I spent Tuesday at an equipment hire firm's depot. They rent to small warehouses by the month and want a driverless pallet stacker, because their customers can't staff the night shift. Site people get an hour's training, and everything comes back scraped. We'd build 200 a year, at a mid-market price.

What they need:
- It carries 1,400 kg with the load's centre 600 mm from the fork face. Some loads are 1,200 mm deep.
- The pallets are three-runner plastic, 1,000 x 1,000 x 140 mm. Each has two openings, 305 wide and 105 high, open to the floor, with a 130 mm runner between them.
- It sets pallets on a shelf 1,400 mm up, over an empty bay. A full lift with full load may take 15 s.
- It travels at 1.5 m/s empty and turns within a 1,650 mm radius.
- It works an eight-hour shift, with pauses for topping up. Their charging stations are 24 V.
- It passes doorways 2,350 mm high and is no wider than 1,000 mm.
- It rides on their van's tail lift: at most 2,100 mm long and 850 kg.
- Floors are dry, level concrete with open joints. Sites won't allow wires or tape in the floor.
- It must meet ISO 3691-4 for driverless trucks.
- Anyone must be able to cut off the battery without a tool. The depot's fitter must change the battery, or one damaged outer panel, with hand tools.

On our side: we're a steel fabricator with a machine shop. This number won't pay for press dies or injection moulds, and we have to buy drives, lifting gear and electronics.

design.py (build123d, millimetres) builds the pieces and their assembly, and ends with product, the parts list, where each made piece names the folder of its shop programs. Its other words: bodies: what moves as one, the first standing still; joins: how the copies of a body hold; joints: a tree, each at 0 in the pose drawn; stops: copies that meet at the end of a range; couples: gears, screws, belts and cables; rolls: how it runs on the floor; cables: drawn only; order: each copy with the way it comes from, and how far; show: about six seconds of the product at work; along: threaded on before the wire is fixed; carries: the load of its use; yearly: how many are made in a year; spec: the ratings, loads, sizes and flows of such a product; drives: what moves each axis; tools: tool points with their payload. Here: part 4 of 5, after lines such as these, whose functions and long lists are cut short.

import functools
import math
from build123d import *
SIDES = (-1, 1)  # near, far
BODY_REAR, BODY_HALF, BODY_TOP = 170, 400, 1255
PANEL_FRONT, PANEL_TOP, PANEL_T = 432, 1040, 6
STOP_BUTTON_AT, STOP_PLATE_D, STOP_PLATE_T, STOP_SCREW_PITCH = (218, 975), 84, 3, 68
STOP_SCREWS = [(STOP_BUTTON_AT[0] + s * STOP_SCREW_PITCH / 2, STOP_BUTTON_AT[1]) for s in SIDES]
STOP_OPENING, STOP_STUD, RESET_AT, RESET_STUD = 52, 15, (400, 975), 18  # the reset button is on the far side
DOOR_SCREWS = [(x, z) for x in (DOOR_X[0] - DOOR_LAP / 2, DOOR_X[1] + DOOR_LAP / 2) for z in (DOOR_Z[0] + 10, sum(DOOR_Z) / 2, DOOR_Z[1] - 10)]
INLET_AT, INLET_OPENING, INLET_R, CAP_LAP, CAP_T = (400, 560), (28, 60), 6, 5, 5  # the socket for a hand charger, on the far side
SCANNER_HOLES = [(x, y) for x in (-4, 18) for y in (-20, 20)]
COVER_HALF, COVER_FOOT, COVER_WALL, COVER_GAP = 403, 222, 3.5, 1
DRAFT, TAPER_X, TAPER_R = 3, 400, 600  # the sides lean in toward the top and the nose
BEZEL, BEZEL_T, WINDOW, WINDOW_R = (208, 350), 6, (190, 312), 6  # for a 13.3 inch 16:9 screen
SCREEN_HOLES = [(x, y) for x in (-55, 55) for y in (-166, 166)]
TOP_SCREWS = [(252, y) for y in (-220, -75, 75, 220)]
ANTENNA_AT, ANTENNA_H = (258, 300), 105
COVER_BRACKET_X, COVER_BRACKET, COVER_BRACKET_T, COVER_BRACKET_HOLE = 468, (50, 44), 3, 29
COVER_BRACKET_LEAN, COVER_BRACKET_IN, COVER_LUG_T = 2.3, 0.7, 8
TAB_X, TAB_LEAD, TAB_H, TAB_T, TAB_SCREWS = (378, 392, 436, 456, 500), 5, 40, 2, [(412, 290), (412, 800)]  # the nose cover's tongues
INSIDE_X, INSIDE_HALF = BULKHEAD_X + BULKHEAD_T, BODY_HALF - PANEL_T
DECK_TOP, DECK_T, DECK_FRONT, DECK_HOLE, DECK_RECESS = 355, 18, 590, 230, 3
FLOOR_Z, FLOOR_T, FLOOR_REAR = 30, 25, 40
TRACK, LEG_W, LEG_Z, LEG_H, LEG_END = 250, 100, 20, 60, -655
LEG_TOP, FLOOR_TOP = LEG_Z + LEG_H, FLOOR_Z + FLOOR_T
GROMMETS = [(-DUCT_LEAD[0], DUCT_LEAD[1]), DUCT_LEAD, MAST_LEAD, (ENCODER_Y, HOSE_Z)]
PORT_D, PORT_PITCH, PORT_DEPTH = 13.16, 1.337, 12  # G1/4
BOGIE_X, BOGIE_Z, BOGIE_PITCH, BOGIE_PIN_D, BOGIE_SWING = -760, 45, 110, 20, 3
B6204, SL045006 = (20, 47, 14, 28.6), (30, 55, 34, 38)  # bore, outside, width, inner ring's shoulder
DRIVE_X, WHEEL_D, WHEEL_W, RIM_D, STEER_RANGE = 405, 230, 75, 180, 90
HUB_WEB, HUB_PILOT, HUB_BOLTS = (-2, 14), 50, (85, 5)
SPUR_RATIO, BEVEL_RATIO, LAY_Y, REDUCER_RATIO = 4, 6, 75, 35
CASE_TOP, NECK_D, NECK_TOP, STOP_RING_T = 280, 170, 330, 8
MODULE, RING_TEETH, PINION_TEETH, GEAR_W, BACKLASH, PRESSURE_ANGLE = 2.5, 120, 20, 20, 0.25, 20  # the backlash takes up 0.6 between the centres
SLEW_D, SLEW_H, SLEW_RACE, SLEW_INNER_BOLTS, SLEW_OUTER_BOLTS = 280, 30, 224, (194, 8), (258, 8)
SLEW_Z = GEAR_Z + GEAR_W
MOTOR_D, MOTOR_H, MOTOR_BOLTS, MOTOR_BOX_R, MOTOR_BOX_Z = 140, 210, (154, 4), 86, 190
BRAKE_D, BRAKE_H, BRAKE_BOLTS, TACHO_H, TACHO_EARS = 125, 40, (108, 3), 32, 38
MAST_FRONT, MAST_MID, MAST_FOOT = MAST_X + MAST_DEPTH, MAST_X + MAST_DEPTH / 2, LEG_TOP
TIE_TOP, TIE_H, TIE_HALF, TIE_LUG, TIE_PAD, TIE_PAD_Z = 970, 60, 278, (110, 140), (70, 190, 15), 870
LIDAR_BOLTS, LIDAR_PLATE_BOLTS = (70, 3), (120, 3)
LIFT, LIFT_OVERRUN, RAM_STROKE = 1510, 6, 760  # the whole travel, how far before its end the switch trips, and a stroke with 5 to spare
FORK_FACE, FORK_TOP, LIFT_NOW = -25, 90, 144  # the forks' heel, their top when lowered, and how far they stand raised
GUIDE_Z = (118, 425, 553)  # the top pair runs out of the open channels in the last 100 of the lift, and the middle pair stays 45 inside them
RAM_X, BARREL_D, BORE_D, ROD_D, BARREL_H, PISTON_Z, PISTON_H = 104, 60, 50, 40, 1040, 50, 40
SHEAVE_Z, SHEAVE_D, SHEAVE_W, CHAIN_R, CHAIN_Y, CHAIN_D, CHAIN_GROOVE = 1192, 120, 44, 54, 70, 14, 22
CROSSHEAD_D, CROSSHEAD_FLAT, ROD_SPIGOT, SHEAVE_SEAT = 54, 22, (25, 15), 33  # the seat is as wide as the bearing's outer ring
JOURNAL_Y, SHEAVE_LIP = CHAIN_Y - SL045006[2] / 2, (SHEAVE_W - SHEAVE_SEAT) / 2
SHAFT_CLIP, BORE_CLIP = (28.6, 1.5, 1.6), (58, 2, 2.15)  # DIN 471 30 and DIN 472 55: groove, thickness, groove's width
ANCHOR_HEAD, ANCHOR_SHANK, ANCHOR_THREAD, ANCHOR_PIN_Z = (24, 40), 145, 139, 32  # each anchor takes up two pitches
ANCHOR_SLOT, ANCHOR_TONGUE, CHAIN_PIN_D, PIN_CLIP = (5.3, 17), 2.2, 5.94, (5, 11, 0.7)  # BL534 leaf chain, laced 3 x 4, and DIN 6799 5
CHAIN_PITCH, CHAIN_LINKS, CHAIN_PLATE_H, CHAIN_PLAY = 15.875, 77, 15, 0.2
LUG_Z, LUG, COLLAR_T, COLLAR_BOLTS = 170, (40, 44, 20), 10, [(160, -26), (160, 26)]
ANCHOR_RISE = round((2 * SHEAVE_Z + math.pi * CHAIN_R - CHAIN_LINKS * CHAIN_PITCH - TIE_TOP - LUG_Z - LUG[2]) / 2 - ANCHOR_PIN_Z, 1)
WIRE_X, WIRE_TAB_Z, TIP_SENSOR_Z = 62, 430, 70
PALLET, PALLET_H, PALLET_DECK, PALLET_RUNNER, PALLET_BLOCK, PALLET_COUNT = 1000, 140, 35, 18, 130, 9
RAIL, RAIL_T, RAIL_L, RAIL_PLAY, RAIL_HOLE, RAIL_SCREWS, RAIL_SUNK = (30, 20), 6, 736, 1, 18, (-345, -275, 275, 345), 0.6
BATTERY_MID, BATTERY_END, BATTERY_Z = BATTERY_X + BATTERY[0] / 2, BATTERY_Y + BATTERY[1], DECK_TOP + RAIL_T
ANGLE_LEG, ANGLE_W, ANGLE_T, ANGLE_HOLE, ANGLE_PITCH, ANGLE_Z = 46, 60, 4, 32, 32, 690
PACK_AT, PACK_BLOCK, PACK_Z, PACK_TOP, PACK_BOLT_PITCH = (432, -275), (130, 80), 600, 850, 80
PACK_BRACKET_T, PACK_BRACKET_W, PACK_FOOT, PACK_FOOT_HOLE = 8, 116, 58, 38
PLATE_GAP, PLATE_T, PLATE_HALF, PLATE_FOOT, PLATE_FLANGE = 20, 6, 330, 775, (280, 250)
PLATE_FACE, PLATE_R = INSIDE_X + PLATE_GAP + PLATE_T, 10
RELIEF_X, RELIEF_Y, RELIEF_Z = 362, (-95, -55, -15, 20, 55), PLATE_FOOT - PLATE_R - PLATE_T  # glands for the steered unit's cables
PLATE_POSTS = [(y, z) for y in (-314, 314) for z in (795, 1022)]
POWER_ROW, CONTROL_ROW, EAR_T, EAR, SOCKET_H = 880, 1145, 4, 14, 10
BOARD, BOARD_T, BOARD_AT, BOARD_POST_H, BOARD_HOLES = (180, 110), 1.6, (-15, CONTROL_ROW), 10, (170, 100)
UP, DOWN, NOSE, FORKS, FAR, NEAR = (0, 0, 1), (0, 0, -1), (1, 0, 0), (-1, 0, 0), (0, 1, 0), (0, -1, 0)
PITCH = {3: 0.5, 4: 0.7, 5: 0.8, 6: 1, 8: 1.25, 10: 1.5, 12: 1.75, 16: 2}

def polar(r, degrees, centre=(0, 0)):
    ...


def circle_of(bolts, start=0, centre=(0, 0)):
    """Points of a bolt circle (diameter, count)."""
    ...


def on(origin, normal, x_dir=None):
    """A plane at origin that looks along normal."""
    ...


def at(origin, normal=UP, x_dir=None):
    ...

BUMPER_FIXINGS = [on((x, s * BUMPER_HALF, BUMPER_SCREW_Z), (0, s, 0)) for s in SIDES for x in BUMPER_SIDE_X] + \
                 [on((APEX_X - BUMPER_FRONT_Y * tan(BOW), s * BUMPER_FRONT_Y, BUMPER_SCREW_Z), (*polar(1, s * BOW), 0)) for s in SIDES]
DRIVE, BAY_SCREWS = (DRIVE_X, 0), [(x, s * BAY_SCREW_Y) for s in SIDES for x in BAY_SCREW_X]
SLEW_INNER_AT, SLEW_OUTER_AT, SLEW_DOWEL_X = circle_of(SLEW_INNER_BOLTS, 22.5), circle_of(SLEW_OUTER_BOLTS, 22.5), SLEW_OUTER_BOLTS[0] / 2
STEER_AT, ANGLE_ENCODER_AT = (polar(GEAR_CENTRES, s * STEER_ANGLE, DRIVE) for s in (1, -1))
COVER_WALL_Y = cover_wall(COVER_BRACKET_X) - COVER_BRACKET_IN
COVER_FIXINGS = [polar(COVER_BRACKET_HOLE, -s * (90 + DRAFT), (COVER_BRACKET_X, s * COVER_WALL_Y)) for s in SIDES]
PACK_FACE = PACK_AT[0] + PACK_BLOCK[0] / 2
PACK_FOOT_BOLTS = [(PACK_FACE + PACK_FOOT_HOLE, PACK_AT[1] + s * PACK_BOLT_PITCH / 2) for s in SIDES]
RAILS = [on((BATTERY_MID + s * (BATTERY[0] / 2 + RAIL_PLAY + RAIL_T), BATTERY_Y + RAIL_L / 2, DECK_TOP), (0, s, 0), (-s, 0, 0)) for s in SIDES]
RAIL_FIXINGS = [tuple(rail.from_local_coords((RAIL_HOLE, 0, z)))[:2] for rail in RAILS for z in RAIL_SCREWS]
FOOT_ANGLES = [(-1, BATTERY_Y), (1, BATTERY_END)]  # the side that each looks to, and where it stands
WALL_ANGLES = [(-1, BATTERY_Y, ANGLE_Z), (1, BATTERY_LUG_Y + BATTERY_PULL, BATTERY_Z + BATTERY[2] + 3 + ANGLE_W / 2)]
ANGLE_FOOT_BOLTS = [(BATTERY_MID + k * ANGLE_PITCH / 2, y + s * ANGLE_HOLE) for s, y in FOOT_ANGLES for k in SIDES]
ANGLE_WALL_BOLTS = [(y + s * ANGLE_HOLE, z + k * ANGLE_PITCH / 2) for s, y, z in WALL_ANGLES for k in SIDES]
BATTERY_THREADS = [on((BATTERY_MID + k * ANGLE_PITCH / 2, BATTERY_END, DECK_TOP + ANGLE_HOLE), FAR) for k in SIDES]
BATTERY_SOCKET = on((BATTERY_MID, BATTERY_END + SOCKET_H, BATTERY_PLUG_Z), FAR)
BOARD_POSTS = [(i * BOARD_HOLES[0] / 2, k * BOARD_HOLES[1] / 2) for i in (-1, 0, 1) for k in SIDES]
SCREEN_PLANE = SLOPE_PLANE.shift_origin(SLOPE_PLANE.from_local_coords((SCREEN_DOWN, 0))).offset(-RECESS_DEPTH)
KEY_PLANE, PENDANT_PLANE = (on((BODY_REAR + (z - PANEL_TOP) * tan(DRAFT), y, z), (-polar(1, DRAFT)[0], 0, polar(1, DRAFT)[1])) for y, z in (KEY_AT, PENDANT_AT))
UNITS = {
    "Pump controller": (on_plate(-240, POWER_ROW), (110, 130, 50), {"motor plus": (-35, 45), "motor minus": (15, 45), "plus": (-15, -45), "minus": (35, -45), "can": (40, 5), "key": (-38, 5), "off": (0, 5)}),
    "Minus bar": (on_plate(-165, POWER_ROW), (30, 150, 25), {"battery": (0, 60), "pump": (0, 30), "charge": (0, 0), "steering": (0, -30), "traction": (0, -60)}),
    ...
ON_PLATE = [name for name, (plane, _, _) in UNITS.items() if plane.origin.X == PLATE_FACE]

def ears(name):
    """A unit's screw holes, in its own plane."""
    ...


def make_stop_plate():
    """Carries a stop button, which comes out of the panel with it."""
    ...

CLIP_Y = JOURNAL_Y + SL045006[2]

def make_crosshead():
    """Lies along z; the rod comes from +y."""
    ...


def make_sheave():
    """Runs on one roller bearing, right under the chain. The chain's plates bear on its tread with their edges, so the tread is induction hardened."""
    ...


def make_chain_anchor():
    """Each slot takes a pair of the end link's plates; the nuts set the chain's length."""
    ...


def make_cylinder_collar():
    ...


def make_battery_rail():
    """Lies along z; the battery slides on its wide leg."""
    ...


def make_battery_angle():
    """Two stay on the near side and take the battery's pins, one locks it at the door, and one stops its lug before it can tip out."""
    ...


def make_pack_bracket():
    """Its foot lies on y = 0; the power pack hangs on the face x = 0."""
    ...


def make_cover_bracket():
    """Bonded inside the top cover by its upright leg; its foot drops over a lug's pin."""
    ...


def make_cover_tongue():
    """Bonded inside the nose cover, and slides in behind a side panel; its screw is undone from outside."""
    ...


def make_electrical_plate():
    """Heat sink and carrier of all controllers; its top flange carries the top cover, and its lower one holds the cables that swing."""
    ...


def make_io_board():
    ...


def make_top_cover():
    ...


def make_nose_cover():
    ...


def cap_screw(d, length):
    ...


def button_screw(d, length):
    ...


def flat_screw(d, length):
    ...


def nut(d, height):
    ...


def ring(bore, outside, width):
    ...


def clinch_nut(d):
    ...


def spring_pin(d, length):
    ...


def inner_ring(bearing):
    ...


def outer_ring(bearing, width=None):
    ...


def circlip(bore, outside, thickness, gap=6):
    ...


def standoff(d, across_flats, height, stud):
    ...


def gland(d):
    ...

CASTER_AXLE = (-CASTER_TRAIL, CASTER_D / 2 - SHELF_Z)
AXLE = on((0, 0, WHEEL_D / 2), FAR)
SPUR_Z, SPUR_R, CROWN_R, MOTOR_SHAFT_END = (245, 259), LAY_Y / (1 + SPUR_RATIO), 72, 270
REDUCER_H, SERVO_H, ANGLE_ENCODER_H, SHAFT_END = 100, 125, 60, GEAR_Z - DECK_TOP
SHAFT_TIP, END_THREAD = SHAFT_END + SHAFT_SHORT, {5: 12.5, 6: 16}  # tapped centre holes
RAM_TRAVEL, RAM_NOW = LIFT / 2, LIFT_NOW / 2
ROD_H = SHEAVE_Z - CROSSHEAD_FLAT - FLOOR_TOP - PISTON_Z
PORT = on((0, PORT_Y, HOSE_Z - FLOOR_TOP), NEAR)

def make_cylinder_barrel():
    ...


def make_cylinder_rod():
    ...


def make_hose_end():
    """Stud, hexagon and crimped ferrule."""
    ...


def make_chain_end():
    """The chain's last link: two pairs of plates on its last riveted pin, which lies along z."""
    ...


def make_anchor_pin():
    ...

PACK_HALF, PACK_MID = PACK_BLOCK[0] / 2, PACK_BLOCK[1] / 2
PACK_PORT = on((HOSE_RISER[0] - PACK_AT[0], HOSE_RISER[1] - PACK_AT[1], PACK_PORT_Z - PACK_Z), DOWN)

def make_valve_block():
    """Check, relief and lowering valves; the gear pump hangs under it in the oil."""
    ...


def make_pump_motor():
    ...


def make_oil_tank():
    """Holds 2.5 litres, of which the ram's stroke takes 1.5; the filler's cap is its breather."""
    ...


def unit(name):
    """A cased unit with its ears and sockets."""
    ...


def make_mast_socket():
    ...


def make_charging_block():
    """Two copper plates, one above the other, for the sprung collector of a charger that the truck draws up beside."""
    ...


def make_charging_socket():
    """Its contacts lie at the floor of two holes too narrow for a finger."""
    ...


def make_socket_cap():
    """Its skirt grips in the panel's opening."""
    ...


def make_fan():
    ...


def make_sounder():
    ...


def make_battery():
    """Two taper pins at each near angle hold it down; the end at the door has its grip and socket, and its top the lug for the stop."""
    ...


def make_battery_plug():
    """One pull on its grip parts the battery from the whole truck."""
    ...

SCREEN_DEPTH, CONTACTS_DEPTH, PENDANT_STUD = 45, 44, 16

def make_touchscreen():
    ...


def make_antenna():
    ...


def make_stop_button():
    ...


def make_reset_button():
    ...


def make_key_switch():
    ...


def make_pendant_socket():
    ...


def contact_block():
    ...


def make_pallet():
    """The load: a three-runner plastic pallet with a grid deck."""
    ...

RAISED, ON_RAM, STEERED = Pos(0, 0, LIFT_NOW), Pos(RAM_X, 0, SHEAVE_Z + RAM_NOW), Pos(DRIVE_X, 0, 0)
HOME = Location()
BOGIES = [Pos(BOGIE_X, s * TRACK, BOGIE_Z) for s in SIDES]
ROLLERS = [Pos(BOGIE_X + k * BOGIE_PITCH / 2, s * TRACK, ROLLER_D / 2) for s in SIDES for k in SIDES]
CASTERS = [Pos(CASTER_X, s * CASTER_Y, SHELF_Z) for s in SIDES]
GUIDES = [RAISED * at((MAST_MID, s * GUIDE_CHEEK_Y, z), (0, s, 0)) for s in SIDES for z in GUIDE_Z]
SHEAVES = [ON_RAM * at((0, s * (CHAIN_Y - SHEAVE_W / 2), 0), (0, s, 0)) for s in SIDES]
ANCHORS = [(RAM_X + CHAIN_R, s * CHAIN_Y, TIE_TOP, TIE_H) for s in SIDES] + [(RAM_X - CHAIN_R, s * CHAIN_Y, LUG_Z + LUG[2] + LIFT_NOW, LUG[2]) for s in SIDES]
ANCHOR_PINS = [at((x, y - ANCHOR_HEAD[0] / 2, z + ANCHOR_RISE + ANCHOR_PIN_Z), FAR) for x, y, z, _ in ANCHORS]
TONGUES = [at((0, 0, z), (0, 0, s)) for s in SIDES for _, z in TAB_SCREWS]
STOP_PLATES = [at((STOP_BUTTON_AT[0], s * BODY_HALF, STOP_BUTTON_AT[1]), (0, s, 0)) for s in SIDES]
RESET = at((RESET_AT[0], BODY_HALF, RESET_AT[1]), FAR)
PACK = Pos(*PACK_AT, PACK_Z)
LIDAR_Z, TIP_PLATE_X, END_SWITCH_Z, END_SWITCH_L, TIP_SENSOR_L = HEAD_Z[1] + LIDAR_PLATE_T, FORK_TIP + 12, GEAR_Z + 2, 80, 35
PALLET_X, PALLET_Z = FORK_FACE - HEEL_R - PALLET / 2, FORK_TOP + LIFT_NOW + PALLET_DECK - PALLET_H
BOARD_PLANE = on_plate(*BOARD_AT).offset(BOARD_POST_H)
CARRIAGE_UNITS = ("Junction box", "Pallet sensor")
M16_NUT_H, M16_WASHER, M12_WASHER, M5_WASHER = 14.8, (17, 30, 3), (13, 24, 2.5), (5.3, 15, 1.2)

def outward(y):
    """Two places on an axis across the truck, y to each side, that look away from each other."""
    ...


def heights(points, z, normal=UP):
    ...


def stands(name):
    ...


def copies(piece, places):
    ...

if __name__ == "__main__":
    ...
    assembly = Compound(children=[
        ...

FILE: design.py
        *copies(nut(12, 6), [RAISED * at((TIP_PLATE_X, s * TRACK, TIP_SENSOR_Z), FORKS) for s in SIDES]),  # Tip sensor nut
        stands("Junction box") * unit("Junction box"),  # Junction box-1
        stands("Pallet sensor") * unit("Pallet sensor"),  # Pallet sensor-1

        Pos(RAM_X, 0, FLOOR_TOP) * make_cylinder_barrel(),  # Cylinder barrel-1
        Pos(RAM_X, 0, FLOOR_TOP + PISTON_Z + RAM_NOW) * make_cylinder_rod(),  # Cylinder rod-1
        at((RAM_X, 0, FLOOR_Z), DOWN) * flat_screw(12, 45),  # Cylinder screw-1
        Pos(RAM_X, 0, TIE_TOP) * make_cylinder_collar(),  # Cylinder collar-1
        *copies(cap_screw(8, 25), heights(COLLAR_BOLTS, TIE_TOP + COLLAR_T)),  # Collar screw
        ON_RAM * at((0, 0, 0), FAR) * make_crosshead(),  # Crosshead-1
        ON_RAM * Pos(0, 0, CROSSHEAD_FLAT) * cap_screw(12, 50),  # Crosshead screw-1
        *copies(make_sheave(), SHEAVES),  # Sheave
        *copies(outer_ring(SL045006, SHEAVE_SEAT), [p * Pos(0, 0, SHEAVE_LIP) for p in SHEAVES]),  # Sheave bearing outer
        *copies(inner_ring(SL045006), [ON_RAM * p for p in outward(JOURNAL_Y)]),  # Sheave bearing inner
        *copies(circlip(SL045006[1] - 6, *BORE_CLIP[:2]), [p * Pos(0, 0, SHEAVE_LIP + SHEAVE_SEAT) for p in SHEAVES]),  # Sheave circlip
        *copies(circlip(SHAFT_CLIP[0], SL045006[0] + 5, SHAFT_CLIP[1]), [ON_RAM * p for p in outward(CLIP_Y)]),  # Crosshead circlip
        *copies(make_chain_anchor(), [Pos(x, y, z + ANCHOR_RISE) for x, y, z, _ in ANCHORS]),  # Chain anchor
        *copies(make_chain_end(), [at((x, y, z + ANCHOR_RISE + ANCHOR_PIN_Z), FAR, UP) for x, y, z, _ in ANCHORS]),  # Chain end
        *copies(make_anchor_pin(), ANCHOR_PINS),  # Anchor pin
        *copies(circlip(*PIN_CLIP, 4.1), [p * Pos(0, 0, ANCHOR_HEAD[0] + 0.2) for p in ANCHOR_PINS]),  # Anchor clip
        *copies(nut(16, M16_NUT_H), [Pos(x, y, z) for x, y, z, _ in ANCHORS]),  # Anchor lock nut
        *copies(nut(16, M16_NUT_H), [at((x, y, z - t), DOWN) for x, y, z, t in ANCHORS]),  # Anchor nut
        PACK * make_valve_block(),  # Valve block-1
        PACK * make_pump_motor(),  # Pump motor-1
        PACK * make_oil_tank(),  # Oil tank-1
        *copies(make_hose_end(), [Pos(RAM_X, 0, FLOOR_TOP) * PORT.location, PACK * PACK_PORT.location]),  # Hose end
        at((PACK_FACE, PACK_AT[1], DECK_TOP), NEAR) * make_pack_bracket(),  # Pack bracket-1
        *copies(cap_screw(10, 20), [at((PACK_FACE + PACK_BRACKET_T, y, PACK_Z), NOSE) for _, y in PACK_FOOT_BOLTS] + heights(PACK_FOOT_BOLTS, DECK_TOP + PACK_BRACKET_T)),  # Pack screw

        HOME * make_battery(),  # Battery-1
        BATTERY_SOCKET.location * make_battery_plug(),  # Battery plug-1
        *copies(make_battery_rail(), [p.location for p in RAILS]),  # Battery rail
        *copies(flat_screw(5, 16), heights(RAIL_FIXINGS, BATTERY_Z - RAIL_SUNK)),  # Rail screw
        *copies(make_battery_angle(), [at((BATTERY_MID, y, DECK_TOP), (s, 0, 0), (0, s, 0)) for s, y in FOOT_ANGLES] + [at((INSIDE_X, y, z), (0, 0, -s), (0, s, 0)) for s, y, z in WALL_ANGLES]),  # Battery angle
        *copies(cap_screw(8, 16), [p.offset(ANGLE_T).location for p in BATTERY_THREADS]),  # Battery screw
        *copies(cap_screw(8, 12), heights(ANGLE_FOOT_BOLTS, DECK_TOP + ANGLE_T) + [at((INSIDE_X + ANGLE_T, *p), NOSE) for p in ANGLE_WALL_BOLTS]),  # Angle screw
        *copies(standoff(6, 10, PLATE_GAP, 9), [at((INSIDE_X, *p), NOSE) for p in PLATE_POSTS]),  # Plate standoff
        HOME * make_electrical_plate(),  # Electrical plate-1
        *copies(gland(16), heights([(RELIEF_X, y) for y in RELIEF_Y], RELIEF_Z, DOWN)),  # Relief gland
        *copies(cap_screw(6, 16), [at((PLATE_FACE, *p), NOSE) for p in PLATE_POSTS]),  # Plate screw
        stands("Pump controller") * unit("Pump controller"),  # Pump controller-1
        stands("Traction controller") * unit("Traction controller"),  # Traction controller-1
        stands("Minus bar") * unit("Minus bar"),  # Minus bar-1
        stands("Drive fuses") * unit("Drive fuses"),  # Drive fuses-1
        stands("Main contactor") * unit("Main contactor"),  # Main contactor-1
        stands("Charge contactor") * unit("Charge contactor"),  # Charge contactor-1
        stands("Main fuse") * unit("Main fuse"),  # Main fuse-1
        stands("Steering fuse") * unit("Steering fuse"),  # Steering fuse-1
        stands("Steering drive") * unit("Steering drive"),  # Steering drive-1
        stands("Computer") * unit("Computer"),  # Computer-1
        stands("Safety controller") * unit("Safety controller"),  # Safety controller-1
        stands("Ethernet switch") * unit("Ethernet switch"),  # Ethernet switch-1
        stands("Converter") * unit("Converter"),  # Converter-1
        stands("Charging block") * make_charging_block(),  # Charging block-1
        stands("Charging socket") * make_charging_socket(),  # Charging socket-1
        at((INLET_AT[0], BODY_HALF, INLET_AT[1]), FAR) * make_socket_cap(),  # Socket cap-1
        stands("Height encoder") * unit("Height encoder"),  # Height encoder-1
        stands("Mast socket") * make_mast_socket(),  # Mast socket-1
        stands("Lift switch") * unit("Lift switch"),  # Lift switch-1
        stands("Sounder") * make_sounder(),  # Sounder-1
        stands("Fan") * make_fan(),  # Fan-1
        *copies(cap_screw(4, 10), [stands(name) * Pos(*p, EAR_T) for name in UNITS for p in ears(name)]),  # Unit screw
        *copies(standoff(3, 5.5, BOARD_POST_H, 5), [BOARD_PLANE.location * Pos(*p, -BOARD_POST_H) for p in BOARD_POSTS]),  # Board standoff
        BOARD_PLANE.location * make_io_board(),  # IO board-1
        *copies(cap_screw(3, 6), [BOARD_PLANE.location * Pos(*p, BOARD_T) for p in BOARD_POSTS]),  # Board screw
        *copies(make_stop_plate(), STOP_PLATES),  # Stop plate
        *copies(button_screw(5, 8), [at((x, s * (BODY_HALF + STOP_PLATE_T), z), (0, s, 0)) for s in SIDES for x, z in STOP_SCREWS]),  # Stop plate screw
        *copies(make_stop_button(), [p * Pos(0, 0, STOP_PLATE_T) for p in STOP_PLATES]),  # Stop button
        *copies(contact_block(), STOP_PLATES),  # Stop contacts
        RESET * make_reset_button(),  # Reset button-1
        RESET * Pos(0, 0, -PANEL_T) * contact_block(),  # Reset contacts-1

        HOME * make_nose_cover(),  # Nose cover-1
        *copies(make_cover_tongue(), TONGUES),  # Cover tongue
        *copies(clinch_nut(5), [p * at((TAB_SCREWS[0][0], INSIDE_HALF - TAB_T, 0), NEAR) for p in TONGUES]),  # Cover nut
        *copies(flat_screw(5, 12), [at((x, s * BODY_HALF, z), (0, s, 0)) for s in SIDES for x, z in TAB_SCREWS]),  # Cover screw
        *copies(make_cover_bracket(), [at((COVER_BRACKET_X, s * COVER_WALL_Y, PANEL_TOP), (*polar(1, -90 - s * (90 + DRAFT)), 0), (*polar(1, -s * (90 + DRAFT)), 0)) for s in SIDES]),  # Cover bracket
        *copies(spring_pin(8, 24), heights(COVER_FIXINGS, PANEL_TOP - COVER_LUG_T)),  # Cover pin
        HOME * make_top_cover(),  # Top cover-1
        *copies(ring(*M5_WASHER), heights(TOP_SCREWS, BODY_TOP)),  # Top cover washer
        *copies(button_screw(5, 12), heights(TOP_SCREWS, BODY_TOP + M5_WASHER[2])),  # Top cover screw
        SCREEN_PLANE.location * make_touchscreen(),  # Touchscreen-1
        *copies(cap_screw(4, 8), [SCREEN_PLANE.location * p for p in heights(SCREEN_HOLES, -COVER_WALL, DOWN)]),  # Screen screw
        Pos(*ANTENNA_AT, BODY_TOP) * make_antenna(),  # Antenna-1
        at((*ANTENNA_AT, BODY_TOP - COVER_WALL), DOWN) * nut(12, 6),  # Antenna nut-1
        KEY_PLANE.location * make_key_switch(),  # Key switch-1
        KEY_PLANE.offset(-COVER_WALL).location * contact_block(),  # Key contacts-1
        PENDANT_PLANE.location * make_pendant_socket(),  # Pendant socket-1
        PENDANT_PLANE.offset(-COVER_WALL - 6).location * nut(12, 6),  # Pendant nut-1
        *copies(make_pallet(), [Pos(PALLET_X, 0, PALLET_Z + k * PALLET_H) for k in range(PALLET_COUNT)]),  # Pallet
    ])


# ---------------------------------------------------------------- the product
S235, S355, DC01, C45, CRMO = "mild steel S235", "structural steel S355", "steel DC01", "steel C45", "alloy steel 42CrMo4"
BLACK, RED, ZINC, GREY, DARK = "#1e2022 paint", "#c01f32 paint", "zinc steel", "grey paint", "black plastic"


def made(material, finish, *names):
    return {name: {"folder": name.lower().replace(" ", "_"), "material": material, "finish": finish} for name in names}


def standard(size, *names, **more):
    return {name: {"bought": size, **more} for name in names}


def bought(name, finish, grams, *threads, **more):
    return {"bought": name, "finish": finish, "grams": grams, **({"threads": [t for group in threads for t in group]} if threads else {}), **more}


def threads(d, depth, planes, male=False, pitch=None):
    """Threads that run depth below each plane."""
    return [{"male": male, "d": d, "pitch": pitch or PITCH[d], "from": list(p.origin), "to": list(p.origin - p.z_dir * depth)} for p in planes]


def level(points, z, normal=UP):
    return [on((*p, z), normal) for p in points]


def n(name, *numbers):
    return [f"{name}-{k}" for k in numbers]


def every(name, count):
    return n(name, *range(1, count + 1))


def guides(name, side):
    return n(name, *range((side - 1) * len(GUIDE_Z) + 1, side * len(GUIDE_Z) + 1))


def screws_of(*names):
    owners = [name for name in UNITS for _ in ears(name)]
    return n("Unit screw", *[k + 1 for k, owner in enumerate(owners) if owner in names])


def joined(kind, one, *others):
    return [[one, other, kind] for other in others]


def put(names, way=None, travel=60):
    return {"put": [names] if isinstance(names, str) else names, **({"from": list(way), "travel": travel} if way else {})}


def swing(names, *path):
    return {"put": [names] if isinstance(names, str) else names, "path": [list(p) for p in path]}


def aside(name, *steps):
    return {"group": name, "steps": list(steps)}

def hinge(name, base, point, axis, **more):
    return {"name": name, "type": "hinge", "on": base, "moves": name, "at": list(point), "axis": list(axis), **more}


CENTRE = [(0, 0)]
GEARBOX = "traction gearbox 24:1, spur and spiral bevel, oil bath, for up to 3300 rpm"
MOTOR = "AC traction motor 24 V 1.5 kW 3000 rpm, for up to 3300 rpm"
BRAKE = "spring-applied brake 24 V 16 N m"
TACHO = "hollow-shaft safety encoder, sine and cosine, 1024 lines"
SLEWING = "four-point slewing bearing 170 x 280 x 30, sealed"
SERVO = "servo motor 24 V 400 W with encoder and planetary reducer 35:1"
ABSOLUTE = "multiturn absolute safety encoder 58 mm, CANopen and SSI"
CASTER = "sprung swivel castor 100 x 40, polyurethane, 400 kg"
CYLINDER = "single-acting hydraulic cylinder 50/40 x 760, 21 MPa, with hose-burst valve"
POWER_PACK = "hydraulic power pack 24 V 2.2 kW 7 L/min with check, relief and proportional lowering valves, 2.5 L tank"
GUIDE = "combined mast roller bearing 35 x 70.4, 33 wide, with a side thrust roller that a screw sets"
SHEAVE_BEARING = "sealed full-complement cylindrical roller bearing SL04 5006, 30 x 55 x 34, C0 74 kN"
SIDE = {-1: "near", 1: "far"}
MAST_UPRIGHTS, PANELS, CONDUITS = ([f"Near {name}-1", f"Far {name}-1"] for name in ("upright", "panel", "conduit"))

PIECES = {
    **made(S355, BLACK, "Bulkhead", "Near panel", "Far panel", "Skirt", "Deck", "Drive ledge", "Drive plate", "Floor plate", "Leg", "Leg cheek", "Leg nose", "Tie pad",
           "Near upright", "Far upright", "Mast foot", "Mast tie", "Tie lug", "Lower tie", "Mast stop", "Carriage plate", "Fork", "Fork splice", "Fork stiffener", "Heel plate", "Guide cheek", "Guide stub", "Chain lug"),
    **made(S235, BLACK, "Battery door", "Stop plate", "Scanner shelf", "Scanner plate", "Caster shelf", "Cover lug", "Top bar", "Fork nose", "Near conduit", "Far conduit",
           "Wire tab", "Switch flag", "Switch bracket", "Cylinder collar", "Pack bracket"),
    **made(DC01, BLACK, "Near duct", "Far duct", "Near sheet", "Far sheet", "Skirt sheet"),
    **made(S235, RED, "Head back", "Head top", "Head floor"),
    **made(DC01, RED, "Head shell"),
    **made("ABS", RED, "Nose cover", "Top cover"),
    **made(S355, ZINC, "Rocker plate", "Stop ring"),
    **made(S235, ZINC, "Battery angle", "Cover bracket", "Roller spacer"),
    **made(DC01, ZINC, "Cover tongue"),
    **made(C45, "blackened steel", "Roller axle", "Wheel hub", "Stop post", "Sheave", "Encoder pinion"),
    **made(CRMO, "blackened steel", "Bogie pin", "Ring gear", "Steering pinion", "Crosshead", "Chain anchor"),
    **made("phosphor bronze", "bronze", "Bogie bush"),
    **made("acetal (POM)", "white plastic", "Battery rail"),
    **made("aluminium 5052-H32", "aluminium", "Electrical plate"),
    **made("aluminium 5052-H32", "black anodised aluminium", "Lidar plate"),
    **made("FR4", "green", "IO board"),

    # Screws in tapped holes, and set screws, go in with medium thread locker
    **standard("ISO4762 M3x6", "Board screw"),
    **standard("ISO4762 M4x8", "Screen screw"),
    **standard("ISO4762 M4x10", "Unit screw", "Motor encoder screw", "Switch bracket screw", finish="blackened steel"),
    **standard("ISO4762 M5x10", "Lidar plate screw"),
    **standard("ISO4762 M5x16", "Pad screw", "Scanner plate screw", "Encoder pinion screw", finish="blackened steel"),
    **standard("ISO4762 M6x16", "Plate screw"),
    **standard("ISO4762 M6x20", "Motor screw", "Steering screw", "Pinion screw"),
    **standard("ISO4762 M6x50", "Brake screw"),
    **standard("ISO4762 M8x12", "Angle screw"),
    **standard("ISO4762 M8x16", "Battery screw"),
    **standard("ISO4762 M8x25", "Head screw", "Collar screw"),
    **standard("ISO4762 M8x35", "Mast stop screw"),
    **standard("ISO4762 M8x70", "Ring screw"),
    **standard("ISO4762 M10x20", "Caster screw", "Pack screw"),
    **standard("ISO4762 M10x30", "Wheel screw"),
    **standard("ISO4762 M10x35", "Post screw"),
    **standard("ISO4762 M12x50", "Crosshead screw"),
    **standard("ISO7380 M5x8", "Shell screw", finish=RED),
    **standard("ISO7380 M5x8", "Door screw", "Bumper screw", "Sheet screw", finish="blackened steel"),
    **standard("ISO7380 M5x8", "Stop plate screw", finish=ZINC),
    **standard("ISO7380 M5x12", "Top cover screw", finish=RED),
    **standard("ISO7380 M6x8", "Duct screw", finish=ZINC),
    **standard("ISO10642 M4x12", "Nose lidar screw"),
    **standard("ISO10642 M5x12", "Lidar screw"),
    **standard("ISO10642 M5x12", "Cover screw", finish="blackened steel"),
    **standard("ISO10642 M5x16", "Rail screw"),
    **standard("ISO10642 M8x35", "Deck screw", "Drive plate screw"),
    **standard("ISO10642 M12x45", "Cylinder screw"),
    **standard("ISO4017 M12x70", "Tie bolt"),
    **standard("ISO4017 M16x140", "Foot bolt", finish=ZINC),  # class 10.9
    **standard("ISO4026 M5x8", "Levelling screw"),
    **standard("ISO4026 M8x20", "Bogie set screw"),
    **standard("ISO4026 M10x70", "Guide screw"),
    **standard("ISO2338 8x24", "Slewing dowel"),
    **standard("ISO2338 20x60", "Tie dowel"),  # m6 in H7
    **standard("ISO7040 M8", "Head nut"),
    **standard("ISO4035 M10", "Guide nut"),
    **standard("ISO4032 M16", "Anchor nut", "Anchor lock nut"),
    **standard("ISO4035 M16", "Lamp nut"),
    **standard("ISO4035 M12x1", "End switch nut", "Tip sensor nut", "Antenna nut", "Pendant nut"),
    **standard("ISO7089 M12", "Tie washer"),
    **standard("ISO7089 M16", "Foot washer"),
    **standard("DIN6799 5", "Anchor clip"),
    **standard("CLINCH M4", "Duct nut"),
    **standard("CLINCH M5", "Shell nut", "Cover nut"),
    **standard("BEARING 6204", "Roller bearing inner", "Roller bearing outer"),
    **standard("GLAND M12", "Gland", finish=DARK),
    **standard("GLAND M16", "Relief gland", finish=DARK),
    "Cover pin": bought("slotted spring pin ISO 8752 8 x 24", "blackened steel", 6, material="spring steel"),
    "Top cover washer": bought("large washer ISO 7093 M5", RED, 1.5, material="steel"),
    "Roller shim": bought("support washer DIN 988 20 x 28 x 2", "steel", 5),
    "Pinion end plate": bought("shaft end washer GB/T 892 32 x 5, for M6", "blackened steel", 30, material="steel"),
    "Encoder end plate": bought("shaft end washer GB/T 892 20 x 4, for M5", "blackened steel", 9, material="steel"),
    "Sheave bearing inner": bought(SHEAVE_BEARING, "steel", 110),
    "Sheave bearing outer": bought(SHEAVE_BEARING, "steel", 240),
    "Sheave circlip": bought("circlip DIN 472 55 x 2", "blackened steel", 8, material="spring steel", flexible=True),
    "Crosshead circlip": bought("circlip DIN 471 30 x 1.5", "blackened steel", 3, material="spring steel", flexible=True),
    "Plate standoff": bought("hexagon standoff M6 x 20, male and female", ZINC, 13, threads(6, 9, level(CENTRE, 0), True), threads(6, 13, level(CENTRE, PLATE_GAP))),
    "Board standoff": bought("hexagon standoff M3 x 10, male and female", "brass", 2, threads(3, 5, level(CENTRE, 0), True), threads(3, 6.5, level(CENTRE, BOARD_POST_H))),
    "Grommet": bought("grommet for a 24 mm hole, 10 mm wall", "black rubber", 5, material="rubber EPDM"),
    "Port grommet": bought("grommet for a 36 mm hole, 10 mm wall", "black rubber", 8, material="rubber NBR"),
    "Hose grommet": bought("grommet for a 36 mm hole, 18 mm wall", "black rubber", 11, material="rubber NBR"),
    "Deck grommet": bought("grommet for a 50 mm hole, 18 mm wall", "black rubber", 16, material="rubber EPDM"),
    "Shelf grommet": bought("grommet for a 24 mm hole, 12 mm wall", "black rubber", 5, material="rubber EPDM"),
    "Head grommet": bought("grommet for a 14 mm hole, 3 mm wall", "black rubber", 2, material="rubber EPDM"),
    "Duct grommet": bought("grommet for a 10 mm hole, 2 mm wall", "black rubber", 1, material="rubber EPDM"),
    "Conduit bush": bought("push-in end bush for tube 8 x 1", "black rubber", 0.2, material="TPE"),
    "Socket cap": bought("dust cap for the charging socket", "black rubber", 18, material="rubber EPDM"),
    "Lift pad": bought("polyurethane buffer pad on a steel base 70 x 20 x 10", DARK, 45),

    "Load roller": bought("polyurethane load roller 80 x 70 on a steel core, for 6204 bearings", "#b5541c plastic", 900),
    "Tyre": bought("polyurethane tread 230 x 75, 93 Shore A, cast and bonded on the hub", "#b5541c plastic", 1450),
    "Caster plate": bought(CASTER, ZINC, 1000),
    "Caster fork": bought(CASTER, ZINC, 1300),
    "Caster wheel": bought(CASTER, "#b5541c plastic", 900),
    "Gearbox case": bought(GEARBOX, GREY, 17000, threads(8, 16, level(SLEW_INNER_AT, CASE_TOP)), threads(6, 14, level(circle_of(MOTOR_BOLTS, 45), NECK_TOP))),
    "Output shaft": bought(GEARBOX, "steel", 3500, threads(10, 14, [on(AXLE.from_local_coords((*p, HUB_WEB[1])), NEAR) for p in circle_of(HUB_BOLTS)])),
    "Lay shaft": bought(GEARBOX, "steel", 1700),
    "Input pinion": bought(GEARBOX, "steel", 250),
    "Output bearing": bought(GEARBOX, "steel", 370),
    "Shaft bearing": bought(GEARBOX, "steel", 120),
    "Output seal": bought(GEARBOX, "black rubber", 20, material="rubber NBR"),
    "Input seal": bought(GEARBOX, "black rubber", 12, material="rubber NBR"),
    "Slewing inner": bought(SLEWING, "steel", 3900),
    "Slewing outer": bought(SLEWING, "steel", 5000, threads(8, SLEW_H, level(SLEW_OUTER_AT, SLEW_H + 2))),
    "Traction stator": bought(MOTOR, "#33507a paint", 10500, threads(6, 14, level(circle_of(BRAKE_BOLTS, 60), MOTOR_H))),
    "Traction rotor": bought(MOTOR, "steel", 5300),
    "Motor bearing": bought(MOTOR, "steel", 110),
    "Brake": bought(BRAKE, ZINC, 2300, threads(4, 9, level([(0, s * TACHO_EARS) for s in SIDES], BRAKE_H))),
    "Brake disc": bought(BRAKE, "steel", 250),
    "Motor encoder": bought(TACHO, DARK, 170),
    "Motor encoder hub": bought(TACHO, "steel", 35),
    "Steering reducer": bought(SERVO, "aluminium", 1500),
    "Steering output": bought(SERVO, "steel", 1300, threads(6, END_THREAD[6], level(CENTRE, SHAFT_TIP, DOWN))),
    "Steering stator": bought(SERVO, BLACK, 1100),
    "Steering rotor": bought(SERVO, "steel", 400),
    "Angle encoder": bought(ABSOLUTE, "aluminium", 420),
    "Angle encoder shaft": bought(ABSOLUTE, "steel", 90, threads(5, END_THREAD[5], level(CENTRE, SHAFT_TIP, DOWN))),
    "End switch": bought("inductive switch M12 x 1, 24 V", "brass", 45, threads(12, END_SWITCH_L, level(CENTRE, END_SWITCH_L), True, 1)),
    "Tip sensor": bought("photoelectric sensor M12 x 1, 24 V", "brass", 25, threads(12, TIP_SENSOR_L, level(CENTRE, TIP_SENSOR_L), True, 1)),

    "Anchor pin": bought("hardened connecting pin for BL534 leaf chain, 5.94 x 27", "blackened steel", 7),
    "Chain end": bought(f"end link of a leaf chain BL534, {CHAIN_LINKS} pitches long", "blackened steel", 32),
    "Hose end": bought("crimped G1/4 swivel end of a hydraulic hose DN6 to EN 857, 22.5 MPa", ZINC, 75, threads(PORT_D, PORT_DEPTH, level(CENTRE, 0), True, PORT_PITCH)),
    "Guide hub": bought(GUIDE, "steel", 270),
    "Guide roller": bought(GUIDE, "steel", 530),
    "Cylinder barrel": bought(CYLINDER, BLACK, 8800, threads(12, 26, level(CENTRE, 0, DOWN)), threads(PORT_D, PORT_DEPTH + 1, [PORT], pitch=PORT_PITCH)),
    "Cylinder rod": bought(CYLINDER, "chrome", 10800, threads(12, 28, level(CENTRE, ROD_H + ROD_SPIGOT[1]))),
    "Valve block": bought(POWER_PACK, "aluminium", 5200, threads(10, 18, [on((PACK_HALF, s * PACK_BOLT_PITCH / 2, 0), NOSE) for s in SIDES]), threads(PORT_D, PORT_DEPTH + 1, [PACK_PORT], pitch=PORT_PITCH)),
    "Pump motor": bought(POWER_PACK, BLACK, 9500),
    "Oil tank": bought(POWER_PACK, "white plastic", 2500),

    "Battery": bought("lithium iron phosphate battery 24 V 180 Ah with management board, protection and thermistor", "#2f6b45 paint", 58000, threads(8, 16, BATTERY_THREADS)),
    "Battery plug": bought("battery plug 24 V 320 A to EN 1175 with grip and data contacts", "red plastic", 750),
    "Pump controller": bought("pump motor controller 24 V 200 A, CANopen, with precharge and safe torque off", DARK, 1100),
    "Traction controller": bought("AC traction controller 24 V 200 A, CANopen, with precharge and safe torque off", DARK, 1900),
    "Main contactor": bought("main contactor 24 V 400 A with mirror contact and coil suppressor", GREY, 850),
    "Charge contactor": bought("charge contactor 24 V 125 A", GREY, 380),
    "Main fuse": bought("fuse holder with slow 300 A main fuse, 125 A charge fuse and 10 A control fuse", DARK, 220),
    "Drive fuses": bought("fuse holder with slow 175 A traction and 160 A pump fuses", DARK, 200),
    "Minus bar": bought("covered copper bus bar 400 A, 5 studs", DARK, 250),
    "Steering fuse": bought("fuse holder with 40 A fuse", DARK, 50),
    "Steering drive": bought("servo drive 24 V 30 A, 60 A peak, CANopen, with precharge and safe torque off", "aluminium", 450),
    "Computer": bought("navigation computer 24 V 30 W with gyro and Wi-Fi", GREY, 1700),
    "Safety controller": bought("two-channel safety controller 24 V with Ethernet, speed and position monitor, four force-guided relays and four paired 2 A outputs", "yellow plastic", 700),
    "Ethernet switch": bought("Ethernet switch 24 V, 5 ports, PoE", "#33507a paint", 300),
    "Converter": bought("isolated DC converter 24 V to 24 V 150 W", "aluminium", 400),
    "Charging block": bought("charging contact block 2 x 100 A with a 24 V switch that senses the charger", DARK, 550),
    "Charging socket": bought("touch-safe charging socket 24 V 160 A to EN 1175 with pilot contacts", DARK, 300),
    "Height encoder": bought("draw-wire safety encoder 2 m, 24 V, CANopen and SSI", "aluminium", 700),
    "Mast socket": bought("energy chain end bracket with 12-pin socket", DARK, 90),
    "Junction box": bought("sensor junction box, 4 ports", GREY, 180),
    "Pallet sensor": bought("photoelectric sensor with background suppression, 24 V", "#33507a plastic", 90),
    "Lift switch": bought("flush inductive block switch 24 V, 8 mm range from its end face", DARK, 40),
    "Sounder": bought("voice sounder 24 V 5 W", DARK, 300),
    "Fan": bought("fan 24 V 3 W", DARK, 150),
    "Bumper": bought("pressure-sensitive safety edge on a flanged aluminium rail, bent to order", "#45484b plastic", 3050),
    "Nose lidar": bought("safety lidar 270 deg, 24 V 4 W", "#22344a plastic", 300, threads(4, 9, level(SCANNER_HOLES, 0, DOWN))),
    "Navigation lidar": bought("navigation lidar 360 deg, 16 lines, 24 V 9 W", "#1b2c45 plastic", 850, threads(5, 10, level(circle_of(LIDAR_BOLTS), 0, DOWN))),
    "Signal lamp": bought("three-colour LED signal lamp 24 V 3 W", "#efe8dc plastic", 250, threads(16, 16, level(CENTRE, 16), True)),
    "Touchscreen": bought("panel-mount touchscreen 13.3 inch 16:9, 24 V 12 W", "#b9c0c4 plastic", 2300, threads(4, BEZEL_T - 0.8, level(SCREEN_HOLES, 0, DOWN))),
    "Antenna": bought("Wi-Fi rod antenna with M12 x 1 stud", DARK, 30, threads(12, 14, level(CENTRE, 0), True, 1)),
    "Stop button": bought("emergency stop button 22 mm, mushroom 40 mm", "red plastic", 35, threads(22, STOP_STUD, level(CENTRE, 0), True, 1.5)),
    "Stop contacts": bought("two-channel contact block with ring nut for a 22 mm button", DARK, 40, threads(22, 14, level(CENTRE, 0), pitch=1.5)),
    "Reset button": bought("reset push button 22 mm", "blue plastic", 20, threads(22, RESET_STUD, level(CENTRE, 0), True, 1.5)),
    "Reset contacts": bought("contact block 24 V with ring nut for a 22 mm button", DARK, 40, threads(22, 14, level(CENTRE, 0), pitch=1.5)),
    "Key switch": bought("key switch 22 mm, off and on", "chrome", 70, threads(22, 16, level(CENTRE, 0), True, 1.5)),
    "Key contacts": bought("contact block 24 V 10 A with ring nut for a 22 mm switch", DARK, 40, threads(22, 14, level(CENTRE, 0), pitch=1.5)),
    "Pendant socket": bought("panel socket M12 x 1, 8 pins, for the hand pendant", "chrome", 20, threads(12, PENDANT_STUD, level(CENTRE, 0), True, 1)),
    "Pallet": bought("three-runner plastic pallet 1000 x 1000 x 140", "#1f66c2 plastic", 8000, material="HDPE", prop=True),
}

PIECES["Chain anchor"]["threads"] = threads(16, ANCHOR_THREAD, level(CENTRE, ANCHOR_THREAD - ANCHOR_SHANK), True)

BODIES = {
    "frame": ["Bulkhead-1"],
    "steering": ["Gearbox case-1", *every("Output bearing", 2), *every("Shaft bearing", 3), "Output seal-1", "Input seal-1", "Stop ring-1", "Ring gear-1", "Slewing inner-1", *every("Ring screw", 8),
                 "Traction stator-1", *every("Motor bearing", 2), *every("Motor screw", 4), "Brake-1", *every("Brake screw", 3), "Motor encoder-1", *every("Motor encoder screw", 2)],
    "traction": ["Output shaft-1", "Wheel hub-1", "Tyre-1", *every("Wheel screw", 5)],
    "lay shaft": ["Lay shaft-1"],
    "traction rotor": ["Traction rotor-1", "Input pinion-1", "Brake disc-1", "Motor encoder hub-1"],
    "steering pinion": ["Steering output-1", "Steering pinion-1", "Pinion end plate-1", "Pinion screw-1"],
    "steering rotor": ["Steering rotor-1"],
    "encoder pinion": ["Angle encoder shaft-1", "Encoder pinion-1", "Encoder end plate-1", "Encoder pinion screw-1"],
    "lift": ["Carriage plate-1", *every("Fork", 2), *every("Fork stiffener", 4), *every("Heel plate", 2), *every("Fork nose", 2), *every("Guide cheek", 2), *every("Chain lug", 2), "Wire tab-1",
             *every("Fork splice", 4), *CONDUITS, *every("Conduit bush", 4), "Switch flag-1", *every("Lift pad", 2), *every("Pad screw", 4),
             *[c for name in ("Guide stub", "Guide hub", "Guide screw", "Guide nut") for c in every(name, len(GUIDES))],
             *every("Tip sensor", 2), *every("Tip sensor nut", 2), "Junction box-1", "Pallet sensor-1", *screws_of(*CARRIAGE_UNITS),
             *[c for name in ("Chain anchor", "Chain end", "Anchor pin", "Anchor clip", "Anchor lock nut", "Anchor nut") for c in n(name, 3, 4)], *every("Pallet", PALLET_COUNT)],  # the pallets only lie on the forks
    "ram": ["Cylinder rod-1", "Crosshead-1", "Crosshead screw-1", *every("Sheave bearing inner", 2), *every("Crosshead circlip", 2)],
    **{f"sheave {k}": [f"Sheave-{k}", f"Sheave circlip-{k}", f"Sheave bearing outer-{k}"] for k in (1, 2)},
    **{f"guide roller {k}": [f"Guide roller-{k}"] for k in range(1, len(GUIDES) + 1)},
    **{f"bogie {k}": [c for name in ("Rocker plate", "Bogie bush", "Roller axle", "Roller spacer") for c in n(name, 2 * k - 1, 2 * k)]
       + [c for name in ("Roller bearing inner", "Roller shim") for c in n(name, *range(4 * k - 3, 4 * k + 1))] for k in (1, 2)},
    **{f"load roller {k}": [f"Load roller-{k}", *n("Roller bearing outer", 2 * k - 1, 2 * k)] for k in range(1, 5)},
    **{f"caster {k}": [f"Caster fork-{k}"] for k in (1, 2)},
    **{f"caster wheel {k}": [f"Caster wheel-{k}"] for k in (1, 2)},
}

# Welds are MAG: 6 mm fillets, 10 mm ones round the mast's feet, the tie with its lugs and the rollers' stubs, tacks on the conduits,
# and full butt welds where a fork meets its stiffeners and where its tip's flanges meet its webs
JOINS = [
    *joined("weld", "Bulkhead-1", *every("Leg", 2), "Floor plate-1", *every("Tie pad", 2), "Deck-1", *every("Caster shelf", 2), *PANELS),
    *joined("weld", "Skirt-1", *PANELS, *every("Caster shelf", 2), "Scanner shelf-1"),
    *joined("weld", "Deck-1", *every("Drive ledge", 2)),
    *joined("weld", "Head back-1", "Head top-1", "Head floor-1"),
    *joined("weld", "Carriage plate-1", *every("Fork stiffener", 4), *every("Guide cheek", 2), *every("Chain lug", 2), "Wire tab-1"),
    *joined("weld", "Guide cheek-2", "Switch flag-1"),
    *[j for k in (1, 2) for j in (
        *joined("weld", PANELS[k - 1], "Deck-1", f"Caster shelf-{k}", f"Cover lug-{k}"),
        *joined("weld", f"Leg-{k}", "Floor plate-1", *n("Leg cheek", 2 * k - 1, 2 * k)),
        *joined("weld", f"Leg nose-{k}", *n("Leg cheek", 2 * k - 1, 2 * k)),
        *joined("weld", MAST_UPRIGHTS[k - 1], f"Mast foot-{k}", "Mast tie-1", f"Tie lug-{k}", "Lower tie-1", "Top bar-1"),
        *joined("weld", "Mast tie-1", f"Tie lug-{k}"),
        *joined("weld", f"Fork-{k}", *n("Fork stiffener", 2 * k - 1, 2 * k), f"Fork nose-{k}", *n("Fork splice", 2 * k - 1, 2 * k), CONDUITS[k - 1]),
        *joined("weld", f"Heel plate-{k}", *n("Fork stiffener", 2 * k - 1, 2 * k), CONDUITS[k - 1]),
        *joined("press", CONDUITS[k - 1], *n("Conduit bush", 2 * k - 1, 2 * k)),
        *joined("weld", f"Guide cheek-{k}", *guides("Guide stub", k)),
        *joined("press", f"Cover lug-{k}", f"Cover pin-{k}"),
        *[j for name in (f"Tie lug-{k}", "Bulkhead-1", f"Tie pad-{k}") for j in joined("press", name, *n("Tie dowel", 2 * k - 1, 2 * k))],
        *joined("press", f"Sheave-{k}", f"Sheave bearing outer-{k}"),
        *joined("snap", f"Sheave-{k}", f"Sheave circlip-{k}"))],
    *[j for k in range(1, 5) for j in (
        *joined("press", f"Load roller-{k}", *n("Roller bearing outer", 2 * k - 1, 2 * k)),
        *joined("press", f"Roller axle-{k}", *n("Roller bearing inner", 2 * k - 1, 2 * k), *n("Rocker plate", *((1, 2) if k < 3 else (3, 4)))),
        *joined("press", f"Rocker plate-{k}", f"Bogie bush-{k}"),
        *joined("press", f"Cover tongue-{k}", f"Cover nut-{k}"),
        *joined("snap", f"Anchor pin-{k}", f"Anchor clip-{k}"))],
    *[[f"Guide stub-{k}", f"Guide hub-{k}", "press"] for k in range(1, len(GUIDES) + 1)],
    *joined("press", "Far duct-1", *every("Duct nut", 2)),
    *joined("press", "Head back-1", *every("Shell nut", 4)),
    *joined("press", "Crosshead-1", *every("Sheave bearing inner", 2)),
    *joined("snap", "Crosshead-1", *every("Crosshead circlip", 2)),
    *joined("glue", "Wheel hub-1", "Tyre-1"),  # bonded by a primer as it is cast
    *joined("press", "Slewing outer-1", "Slewing dowel-1"),
    *joined("press", "Battery-1", "Battery plug-1"),  # by its sprung contacts
    *joined("press", "Far panel-1", "Socket cap-1"),
    *joined("snap", "Bulkhead-1", *every("Grommet", len(GROMMETS)), "Port grommet-1"),
    *joined("snap", "Deck-1", "Hose grommet-1", "Deck grommet-1"),
    *joined("snap", "Caster shelf-2", "Shelf grommet-1"),
    *joined("snap", "Head back-1", "Head grommet-1"),
    *joined("snap", "Far duct-1", "Duct grommet-1"),
    *joined("glue", "Nose cover-1", *every("Cover tongue", 4)),
    *joined("glue", "Top cover-1", *every("Cover bracket", 2)),
    *joined("rests", "Pallet-1", *every("Fork", 2)),
    *[[f"Pallet-{k + 1}", f"Pallet-{k}", "rests"] for k in range(1, PALLET_COUNT)],
]

JOINTS = [
    hinge("steering", "frame", (*DRIVE, SLEW_Z + SLEW_H / 2), UP, range=[-STEER_RANGE, STEER_RANGE]),
    hinge("traction", "steering", (*DRIVE, WHEEL_D / 2), FAR),
    {"name": "lift", "type": "slide", "on": "frame", "moves": "lift", "at": [MAST_MID, 0, GUIDE_Z[0] + LIFT_NOW], "axis": list(UP), "range": [-LIFT_NOW, LIFT - LIFT_NOW]},
    {"name": "ram", "type": "slide", "on": "frame", "moves": "ram", "at": [RAM_X, 0, FLOOR_TOP + BARREL_H], "axis": list(UP), "range": [-RAM_NOW, RAM_TRAVEL - RAM_NOW]},
    hinge("lay shaft", "steering", (DRIVE_X, LAY_Y, SPUR_Z[0]), UP),
    hinge("traction rotor", "steering", (*DRIVE, NECK_TOP), UP),
    hinge("steering pinion", "frame", (*STEER_AT, DECK_TOP), UP),
    hinge("steering rotor", "frame", (*STEER_AT, DECK_TOP + REDUCER_H), UP),
    hinge("encoder pinion", "frame", (*ANGLE_ENCODER_AT, DECK_TOP), UP),
    *[hinge(f"sheave {k}", "ram", (RAM_X, s * CHAIN_Y, SHEAVE_Z + RAM_NOW), FAR) for k, s in enumerate(SIDES, 1)],  # turned by the chains
    *[hinge(f"guide roller {k}", "lift", (p * Pos(0, 0, 16)).position, FAR) for k, p in enumerate(GUIDES, 1)],  # turned by the uprights
    *[hinge(f"bogie {k}", "frame", p.position, FAR, range=[-BOGIE_SWING, BOGIE_SWING], holds_by="load") for k, p in enumerate(BOGIES, 1)],  # the floor under both rollers sets the tilt
    *[hinge(f"load roller {k}", f"bogie {(k + 1) // 2}", p.position, FAR) for k, p in enumerate(ROLLERS, 1)],
    *[hinge(f"caster {k}", "frame", p.position - Vector(0, 0, 22), UP) for k, p in enumerate(CASTERS, 1)],  # each also springs up and down
    *[hinge(f"caster wheel {k}", f"caster {k}", p.position + Vector(CASTER_AXLE[0], 0, CASTER_AXLE[1]), FAR) for k, p in enumerate(CASTERS, 1)],
]

COUPLES = [
    {"follows": "lay shaft", "drive": "traction", "ratio": BEVEL_RATIO, "between": ["Lay shaft-1", "Output shaft-1"], "unit": True},
    {"follows": "traction rotor", "drive": "lay shaft", "ratio": -SPUR_RATIO, "between": ["Input pinion-1", "Lay shaft-1"], "unit": True},
    {"follows": "steering pinion", "drive": "steering", "ratio": -RING_TEETH / PINION_TEETH, "between": ["Steering pinion-1", "Ring gear-1"]},
    {"follows": "steering rotor", "drive": "steering pinion", "ratio": REDUCER_RATIO, "between": ["Steering rotor-1", "Steering output-1"], "unit": True},
    {"follows": "encoder pinion", "drive": "steering", "ratio": -RING_TEETH / PINION_TEETH, "between": ["Encoder pinion-1", "Ring gear-1"]},
    {"follows": "ram", "drive": "lift", "ratio": 0.5, "cable": True},  # it is the ram that drives the forks, through the chains
]


def bogie_steps(k):
    """Two rollers on their axles, pressed between two rocker plates."""
    a, b = 2 * k - 1, 2 * k
    steps = []
    for r in (a, b):
        steps.append(aside(f"roller {r}", put(f"Load roller-{r}"),
                           put([f"Roller bearing outer-{2 * r - 1}", f"Roller bearing inner-{2 * r - 1}"], NEAR, 30), put(f"Roller spacer-{r}", FAR, 80),
                           put([f"Roller bearing outer-{2 * r}", f"Roller bearing inner-{2 * r}"], FAR, 30), put(f"Roller axle-{r}", FAR, 110),
                           put(f"Roller shim-{2 * r - 1}", NEAR, 25), put(f"Roller shim-{2 * r}", FAR, 25)))
    steps.append(aside(f"rocker {b}", put(f"Rocker plate-{b}"), put(f"Bogie bush-{b}", FAR, 20)))
    steps.append(aside(f"bogie {k}", put(f"Rocker plate-{a}"), put(f"Bogie bush-{a}", NEAR, 20), put(f"@roller {a}", FAR, 30), put(f"@roller {b}", FAR, 30), put(f"@rocker {b}", FAR, 30)))
    return steps + [put(f"@bogie {k}", UP, 120), put(f"Bogie pin-{k}", (0, SIDES[k - 1], 0), 160), put(n("Bogie set screw", a, b), UP, 30)]


def fitted(name, travel=60):
    way = tuple(UNITS[name][0].z_dir)
    return [put(f"{name}-1", way, travel), put(screws_of(name), way, 20)]


OUT = {1: NEAR, 2: FAR}
IN = {1: FAR, 2: NEAR}
BOTH = (1, 2)

ORDER = [
    # Chassis weldment
    put("Bulkhead-1"), put(every("Tie pad", 2), NOSE), put(every("Leg", 2), FORKS), put("Floor plate-1", UP, 80),
    put(n("Leg cheek", 1, 3), NEAR, 40), put(n("Leg cheek", 2, 4), FAR, 40), put(every("Leg nose", 2), FORKS),
    put(every("Caster shelf", 2), NOSE), put("Deck-1", NOSE), put(every("Drive ledge", 2), NOSE, 100), *[put(PANELS[k - 1], OUT[k]) for k in BOTH], put(every("Cover lug", 2), NOSE, 100),
    put("Skirt-1", NOSE, 100), put("Scanner shelf-1", NOSE, 80),
    # Running gear
    put(every("Cover pin", 2), UP, 30),
    put("Bumper-1", NOSE, 500), *[put(f"Bumper screw-{k}", tuple(p.z_dir), 45) for k, p in enumerate(BUMPER_FIXINGS, 1)],
    aside("scanner", put("Scanner plate-1"), put(every("Levelling screw", 3), UP, 15), put("Nose lidar-1", UP), put(every("Nose lidar screw", 4), DOWN, 20)),
    put("@scanner", NOSE, 90), put(every("Scanner plate screw", 2), UP, 25),
    *fitted("Charging block"), *fitted("Charging socket"), put("Socket cap-1", FAR, 15), *fitted("Sounder"), *fitted("Fan"), *fitted("Height encoder", 120),
    put("Battery angle-1", UP), put(n("Angle screw", 1, 2), UP, 25), put("Battery angle-3", NOSE), put(n("Angle screw", 5, 6), NOSE, 25),
    *bogie_steps(1), *bogie_steps(2),
    *[put([f"Caster plate-{k}", f"Caster fork-{k}", f"Caster wheel-{k}"], DOWN, 170) for k in BOTH], put(every("Caster screw", 8), DOWN, 25),
    # Drive unit
    aside("wheel", put("Wheel hub-1"), put("Tyre-1", NEAR, 90)),  # the tread is cast round the hub
    aside("steering motor", put(["Steering reducer-1", "Steering output-1", "Steering stator-1", "Steering rotor-1"]), put("Steering pinion-1", DOWN),
          put("Pinion end plate-1", DOWN, 10), put("Pinion screw-1", DOWN, 25)),
    aside("angle encoder", put(["Angle encoder-1", "Angle encoder shaft-1"]), put("Encoder pinion-1", DOWN), put("Encoder end plate-1", DOWN, 10), put("Encoder pinion screw-1", DOWN, 20)),
    *[aside(f"end switch {k}", put(f"End switch-{k}"), put(f"End switch nut-{k}", UP, 40)) for k in BOTH],
    aside("slewing bearing", put(["Slewing inner-1", "Slewing outer-1"]), put("Slewing dowel-1", UP, 25)),
    aside("drive unit", put(["Gearbox case-1", "Output shaft-1", "Lay shaft-1", "Input pinion-1", *every("Output bearing", 2), *every("Shaft bearing", 3), "Output seal-1", "Input seal-1"]),
          put("@wheel", NEAR, 160), put(every("Wheel screw", 5), NEAR, 70), put("Stop ring-1", UP), put("Ring gear-1", UP), put("@slewing bearing", UP),
          put(every("Ring screw", 8), UP, 80), put("Drive plate-1", UP), put(every("Deck screw", 8), UP, 45),
          put(["Traction stator-1", "Traction rotor-1", *every("Motor bearing", 2)], UP, 90), put(every("Motor screw", 4), UP, 30),
          put(["Brake-1", "Brake disc-1"], UP, 80), put(every("Brake screw", 3), UP, 60), put(["Motor encoder-1", "Motor encoder hub-1"], UP, 40), put(every("Motor encoder screw", 2), UP, 20),
          put(every("Stop post", 2), DOWN), put(every("Post screw", 2), UP, 40), put("@steering motor", UP, 90), put("@angle encoder", UP, 90), put(every("Steering screw", 8), UP, 30),
          *[put(f"@end switch {k}", UP, 80) for k in BOTH], put(n("End switch nut", 3, 4), DOWN, 60)),
    swing("@drive unit", (40, 0, 0), (0, 0, 400)), put(every("Drive plate screw", len(BAY_SCREWS)), UP, 45),
    put(every("Battery rail", 2), UP, 30), put(every("Rail screw", len(RAIL_FIXINGS)), UP, 25),
    # Mast
    aside("mast", put("Mast tie-1"), put(every("Tie lug", 2), DOWN), put(MAST_UPRIGHTS, FORKS), put("Lower tie-1", NOSE), *[put(f"Mast foot-{k}", OUT[k]) for k in BOTH], put("Top bar-1", NOSE, 100)),
    put("@mast", UP, 1000), put(every("Foot washer", 4), UP, 20), put(every("Foot bolt", 4), UP, 145),
    put(every("Tie washer", 4), FORKS, 20), put(every("Tie bolt", 4), FORKS, 80), put(every("Tie dowel", 4), FORKS, 80),
    put([*every("Grommet", len(GROMMETS)), "Port grommet-1"], NOSE, 25), put(["Hose grommet-1", "Deck grommet-1", "Shelf grommet-1"], UP, 30), *fitted("Mast socket"),
    # Carriage
    *[aside(f"anchor {k}", put(f"Chain anchor-{k}"), put(f"Anchor lock nut-{k}", DOWN, 120)) for k in range(1, 5)],
    *[aside(f"fork {k}", put(f"Fork-{k}"), put(n("Fork splice", 2 * k - 1, 2 * k), DOWN), put(f"Fork stiffener-{2 * k - 1}", NEAR), put(f"Heel plate-{k}", FAR), put(f"Fork stiffener-{2 * k}", FAR),
            put(f"Fork nose-{k}", DOWN), put(CONDUITS[k - 1], DOWN, 380)) for k in BOTH],
    aside("carriage", put("Carriage plate-1"), *[put(f"@fork {k}", FORKS) for k in BOTH], put(every("Guide cheek", 2), NOSE), put(every("Chain lug", 2), NOSE), put("Wire tab-1", NOSE), put("Switch flag-1", NOSE),
          *[put(guides("Guide stub", k), OUT[k], 40) for k in BOTH], put(every("Lift pad", 2), DOWN, 80), put(every("Pad screw", 4), DOWN, 25),
          *[put(list(pair), OUT[k], 40) for k in BOTH for pair in zip(guides("Guide hub", k), guides("Guide roller", k))],
          *[put(guides(name, k), IN[k], 75) for name in ("Guide screw", "Guide nut") for k in BOTH],
          put(n("Conduit bush", 1, 3), FORKS, 12), put(n("Conduit bush", 2, 4), UP, 12), put(every("Tip sensor", 2), FORKS), put(every("Tip sensor nut", 2), FORKS, 20), *fitted("Junction box"), *fitted("Pallet sensor"),
          put("@anchor 3", UP, 120), put("@anchor 4", UP, 120), put(n("Anchor nut", 3, 4), DOWN, 80)),
    put("@carriage", UP, 1850), *[step for k in BOTH for step in (put(f"Mast stop-{k}", IN[k], 30), put(n("Mast stop screw", 2 * k - 1, 2 * k), IN[k], 45))],
    # Cylinder, crosshead and chains
    put(["Cylinder barrel-1", "Cylinder rod-1"], UP, 1950), put("Cylinder screw-1", DOWN), put("Hose end-1", NEAR, 25), put("Cylinder collar-1", UP, 320), put(every("Collar screw", 2), UP, 35),
    put("@anchor 1", UP, 120), put("@anchor 2", UP, 120), put(n("Anchor nut", 1, 2), DOWN, 40),
    *[aside(f"sheave {k}", put(f"Sheave-{k}"), put([f"Sheave bearing outer-{k}", f"Sheave bearing inner-{k}"], OUT[k], 50), put(f"Sheave circlip-{k}", OUT[k], 20)) for k in BOTH],
    aside("crosshead", put("Crosshead-1"), *[step for k in BOTH for step in (put(f"@sheave {k}", OUT[k]), put(f"Crosshead circlip-{k}", OUT[k], 20))]),
    put("@crosshead", UP, 100), put("Crosshead screw-1", UP),
    put(every("Chain end", 4), UP, 25), put(n("Anchor pin", 3, 4), NEAR, 35), *[swing(f"Anchor pin-{k}", (0, -30, 0), (500, 0, 0)) for k in BOTH], put(every("Anchor clip", 4), FORKS, 12),
    # Battery, power pack and electrics
    aside("power pack", put(["Valve block-1", "Pump motor-1", "Oil tank-1"]), put("Hose end-2", DOWN, 25), put("Pack bracket-1", NOSE), put(n("Pack screw", 1, 2), NOSE, 30)),
    aside("electrics", put("Electrical plate-1"), put(every("Relief gland", len(RELIEF_Y)), DOWN, 20), *[step for name in ON_PLATE for step in fitted(name)], put(every("Board standoff", len(BOARD_POSTS)), NOSE, 20), put("IO board-1", NOSE), put(every("Board screw", len(BOARD_POSTS)), NOSE, 15)),
    put(every("Plate standoff", 4), NOSE, 20), put("@electrics", NOSE, 500), put(every("Plate screw", 4), NOSE, 25),
    put("@power pack", NOSE, 300), put(n("Pack screw", 3, 4), UP, 30),
    put("Battery-1", FAR, 800), put("Battery angle-2", FAR, 120), put(n("Angle screw", 3, 4), UP, 25), put(every("Battery screw", 2), FAR, 25),
    put("Battery angle-4", NOSE, 15), put(n("Angle screw", 7, 8), NOSE, 25), put("Battery plug-1", FAR, 130), put("Battery door-1", FAR), put(every("Door screw", len(DOOR_SCREWS)), FAR, 20),
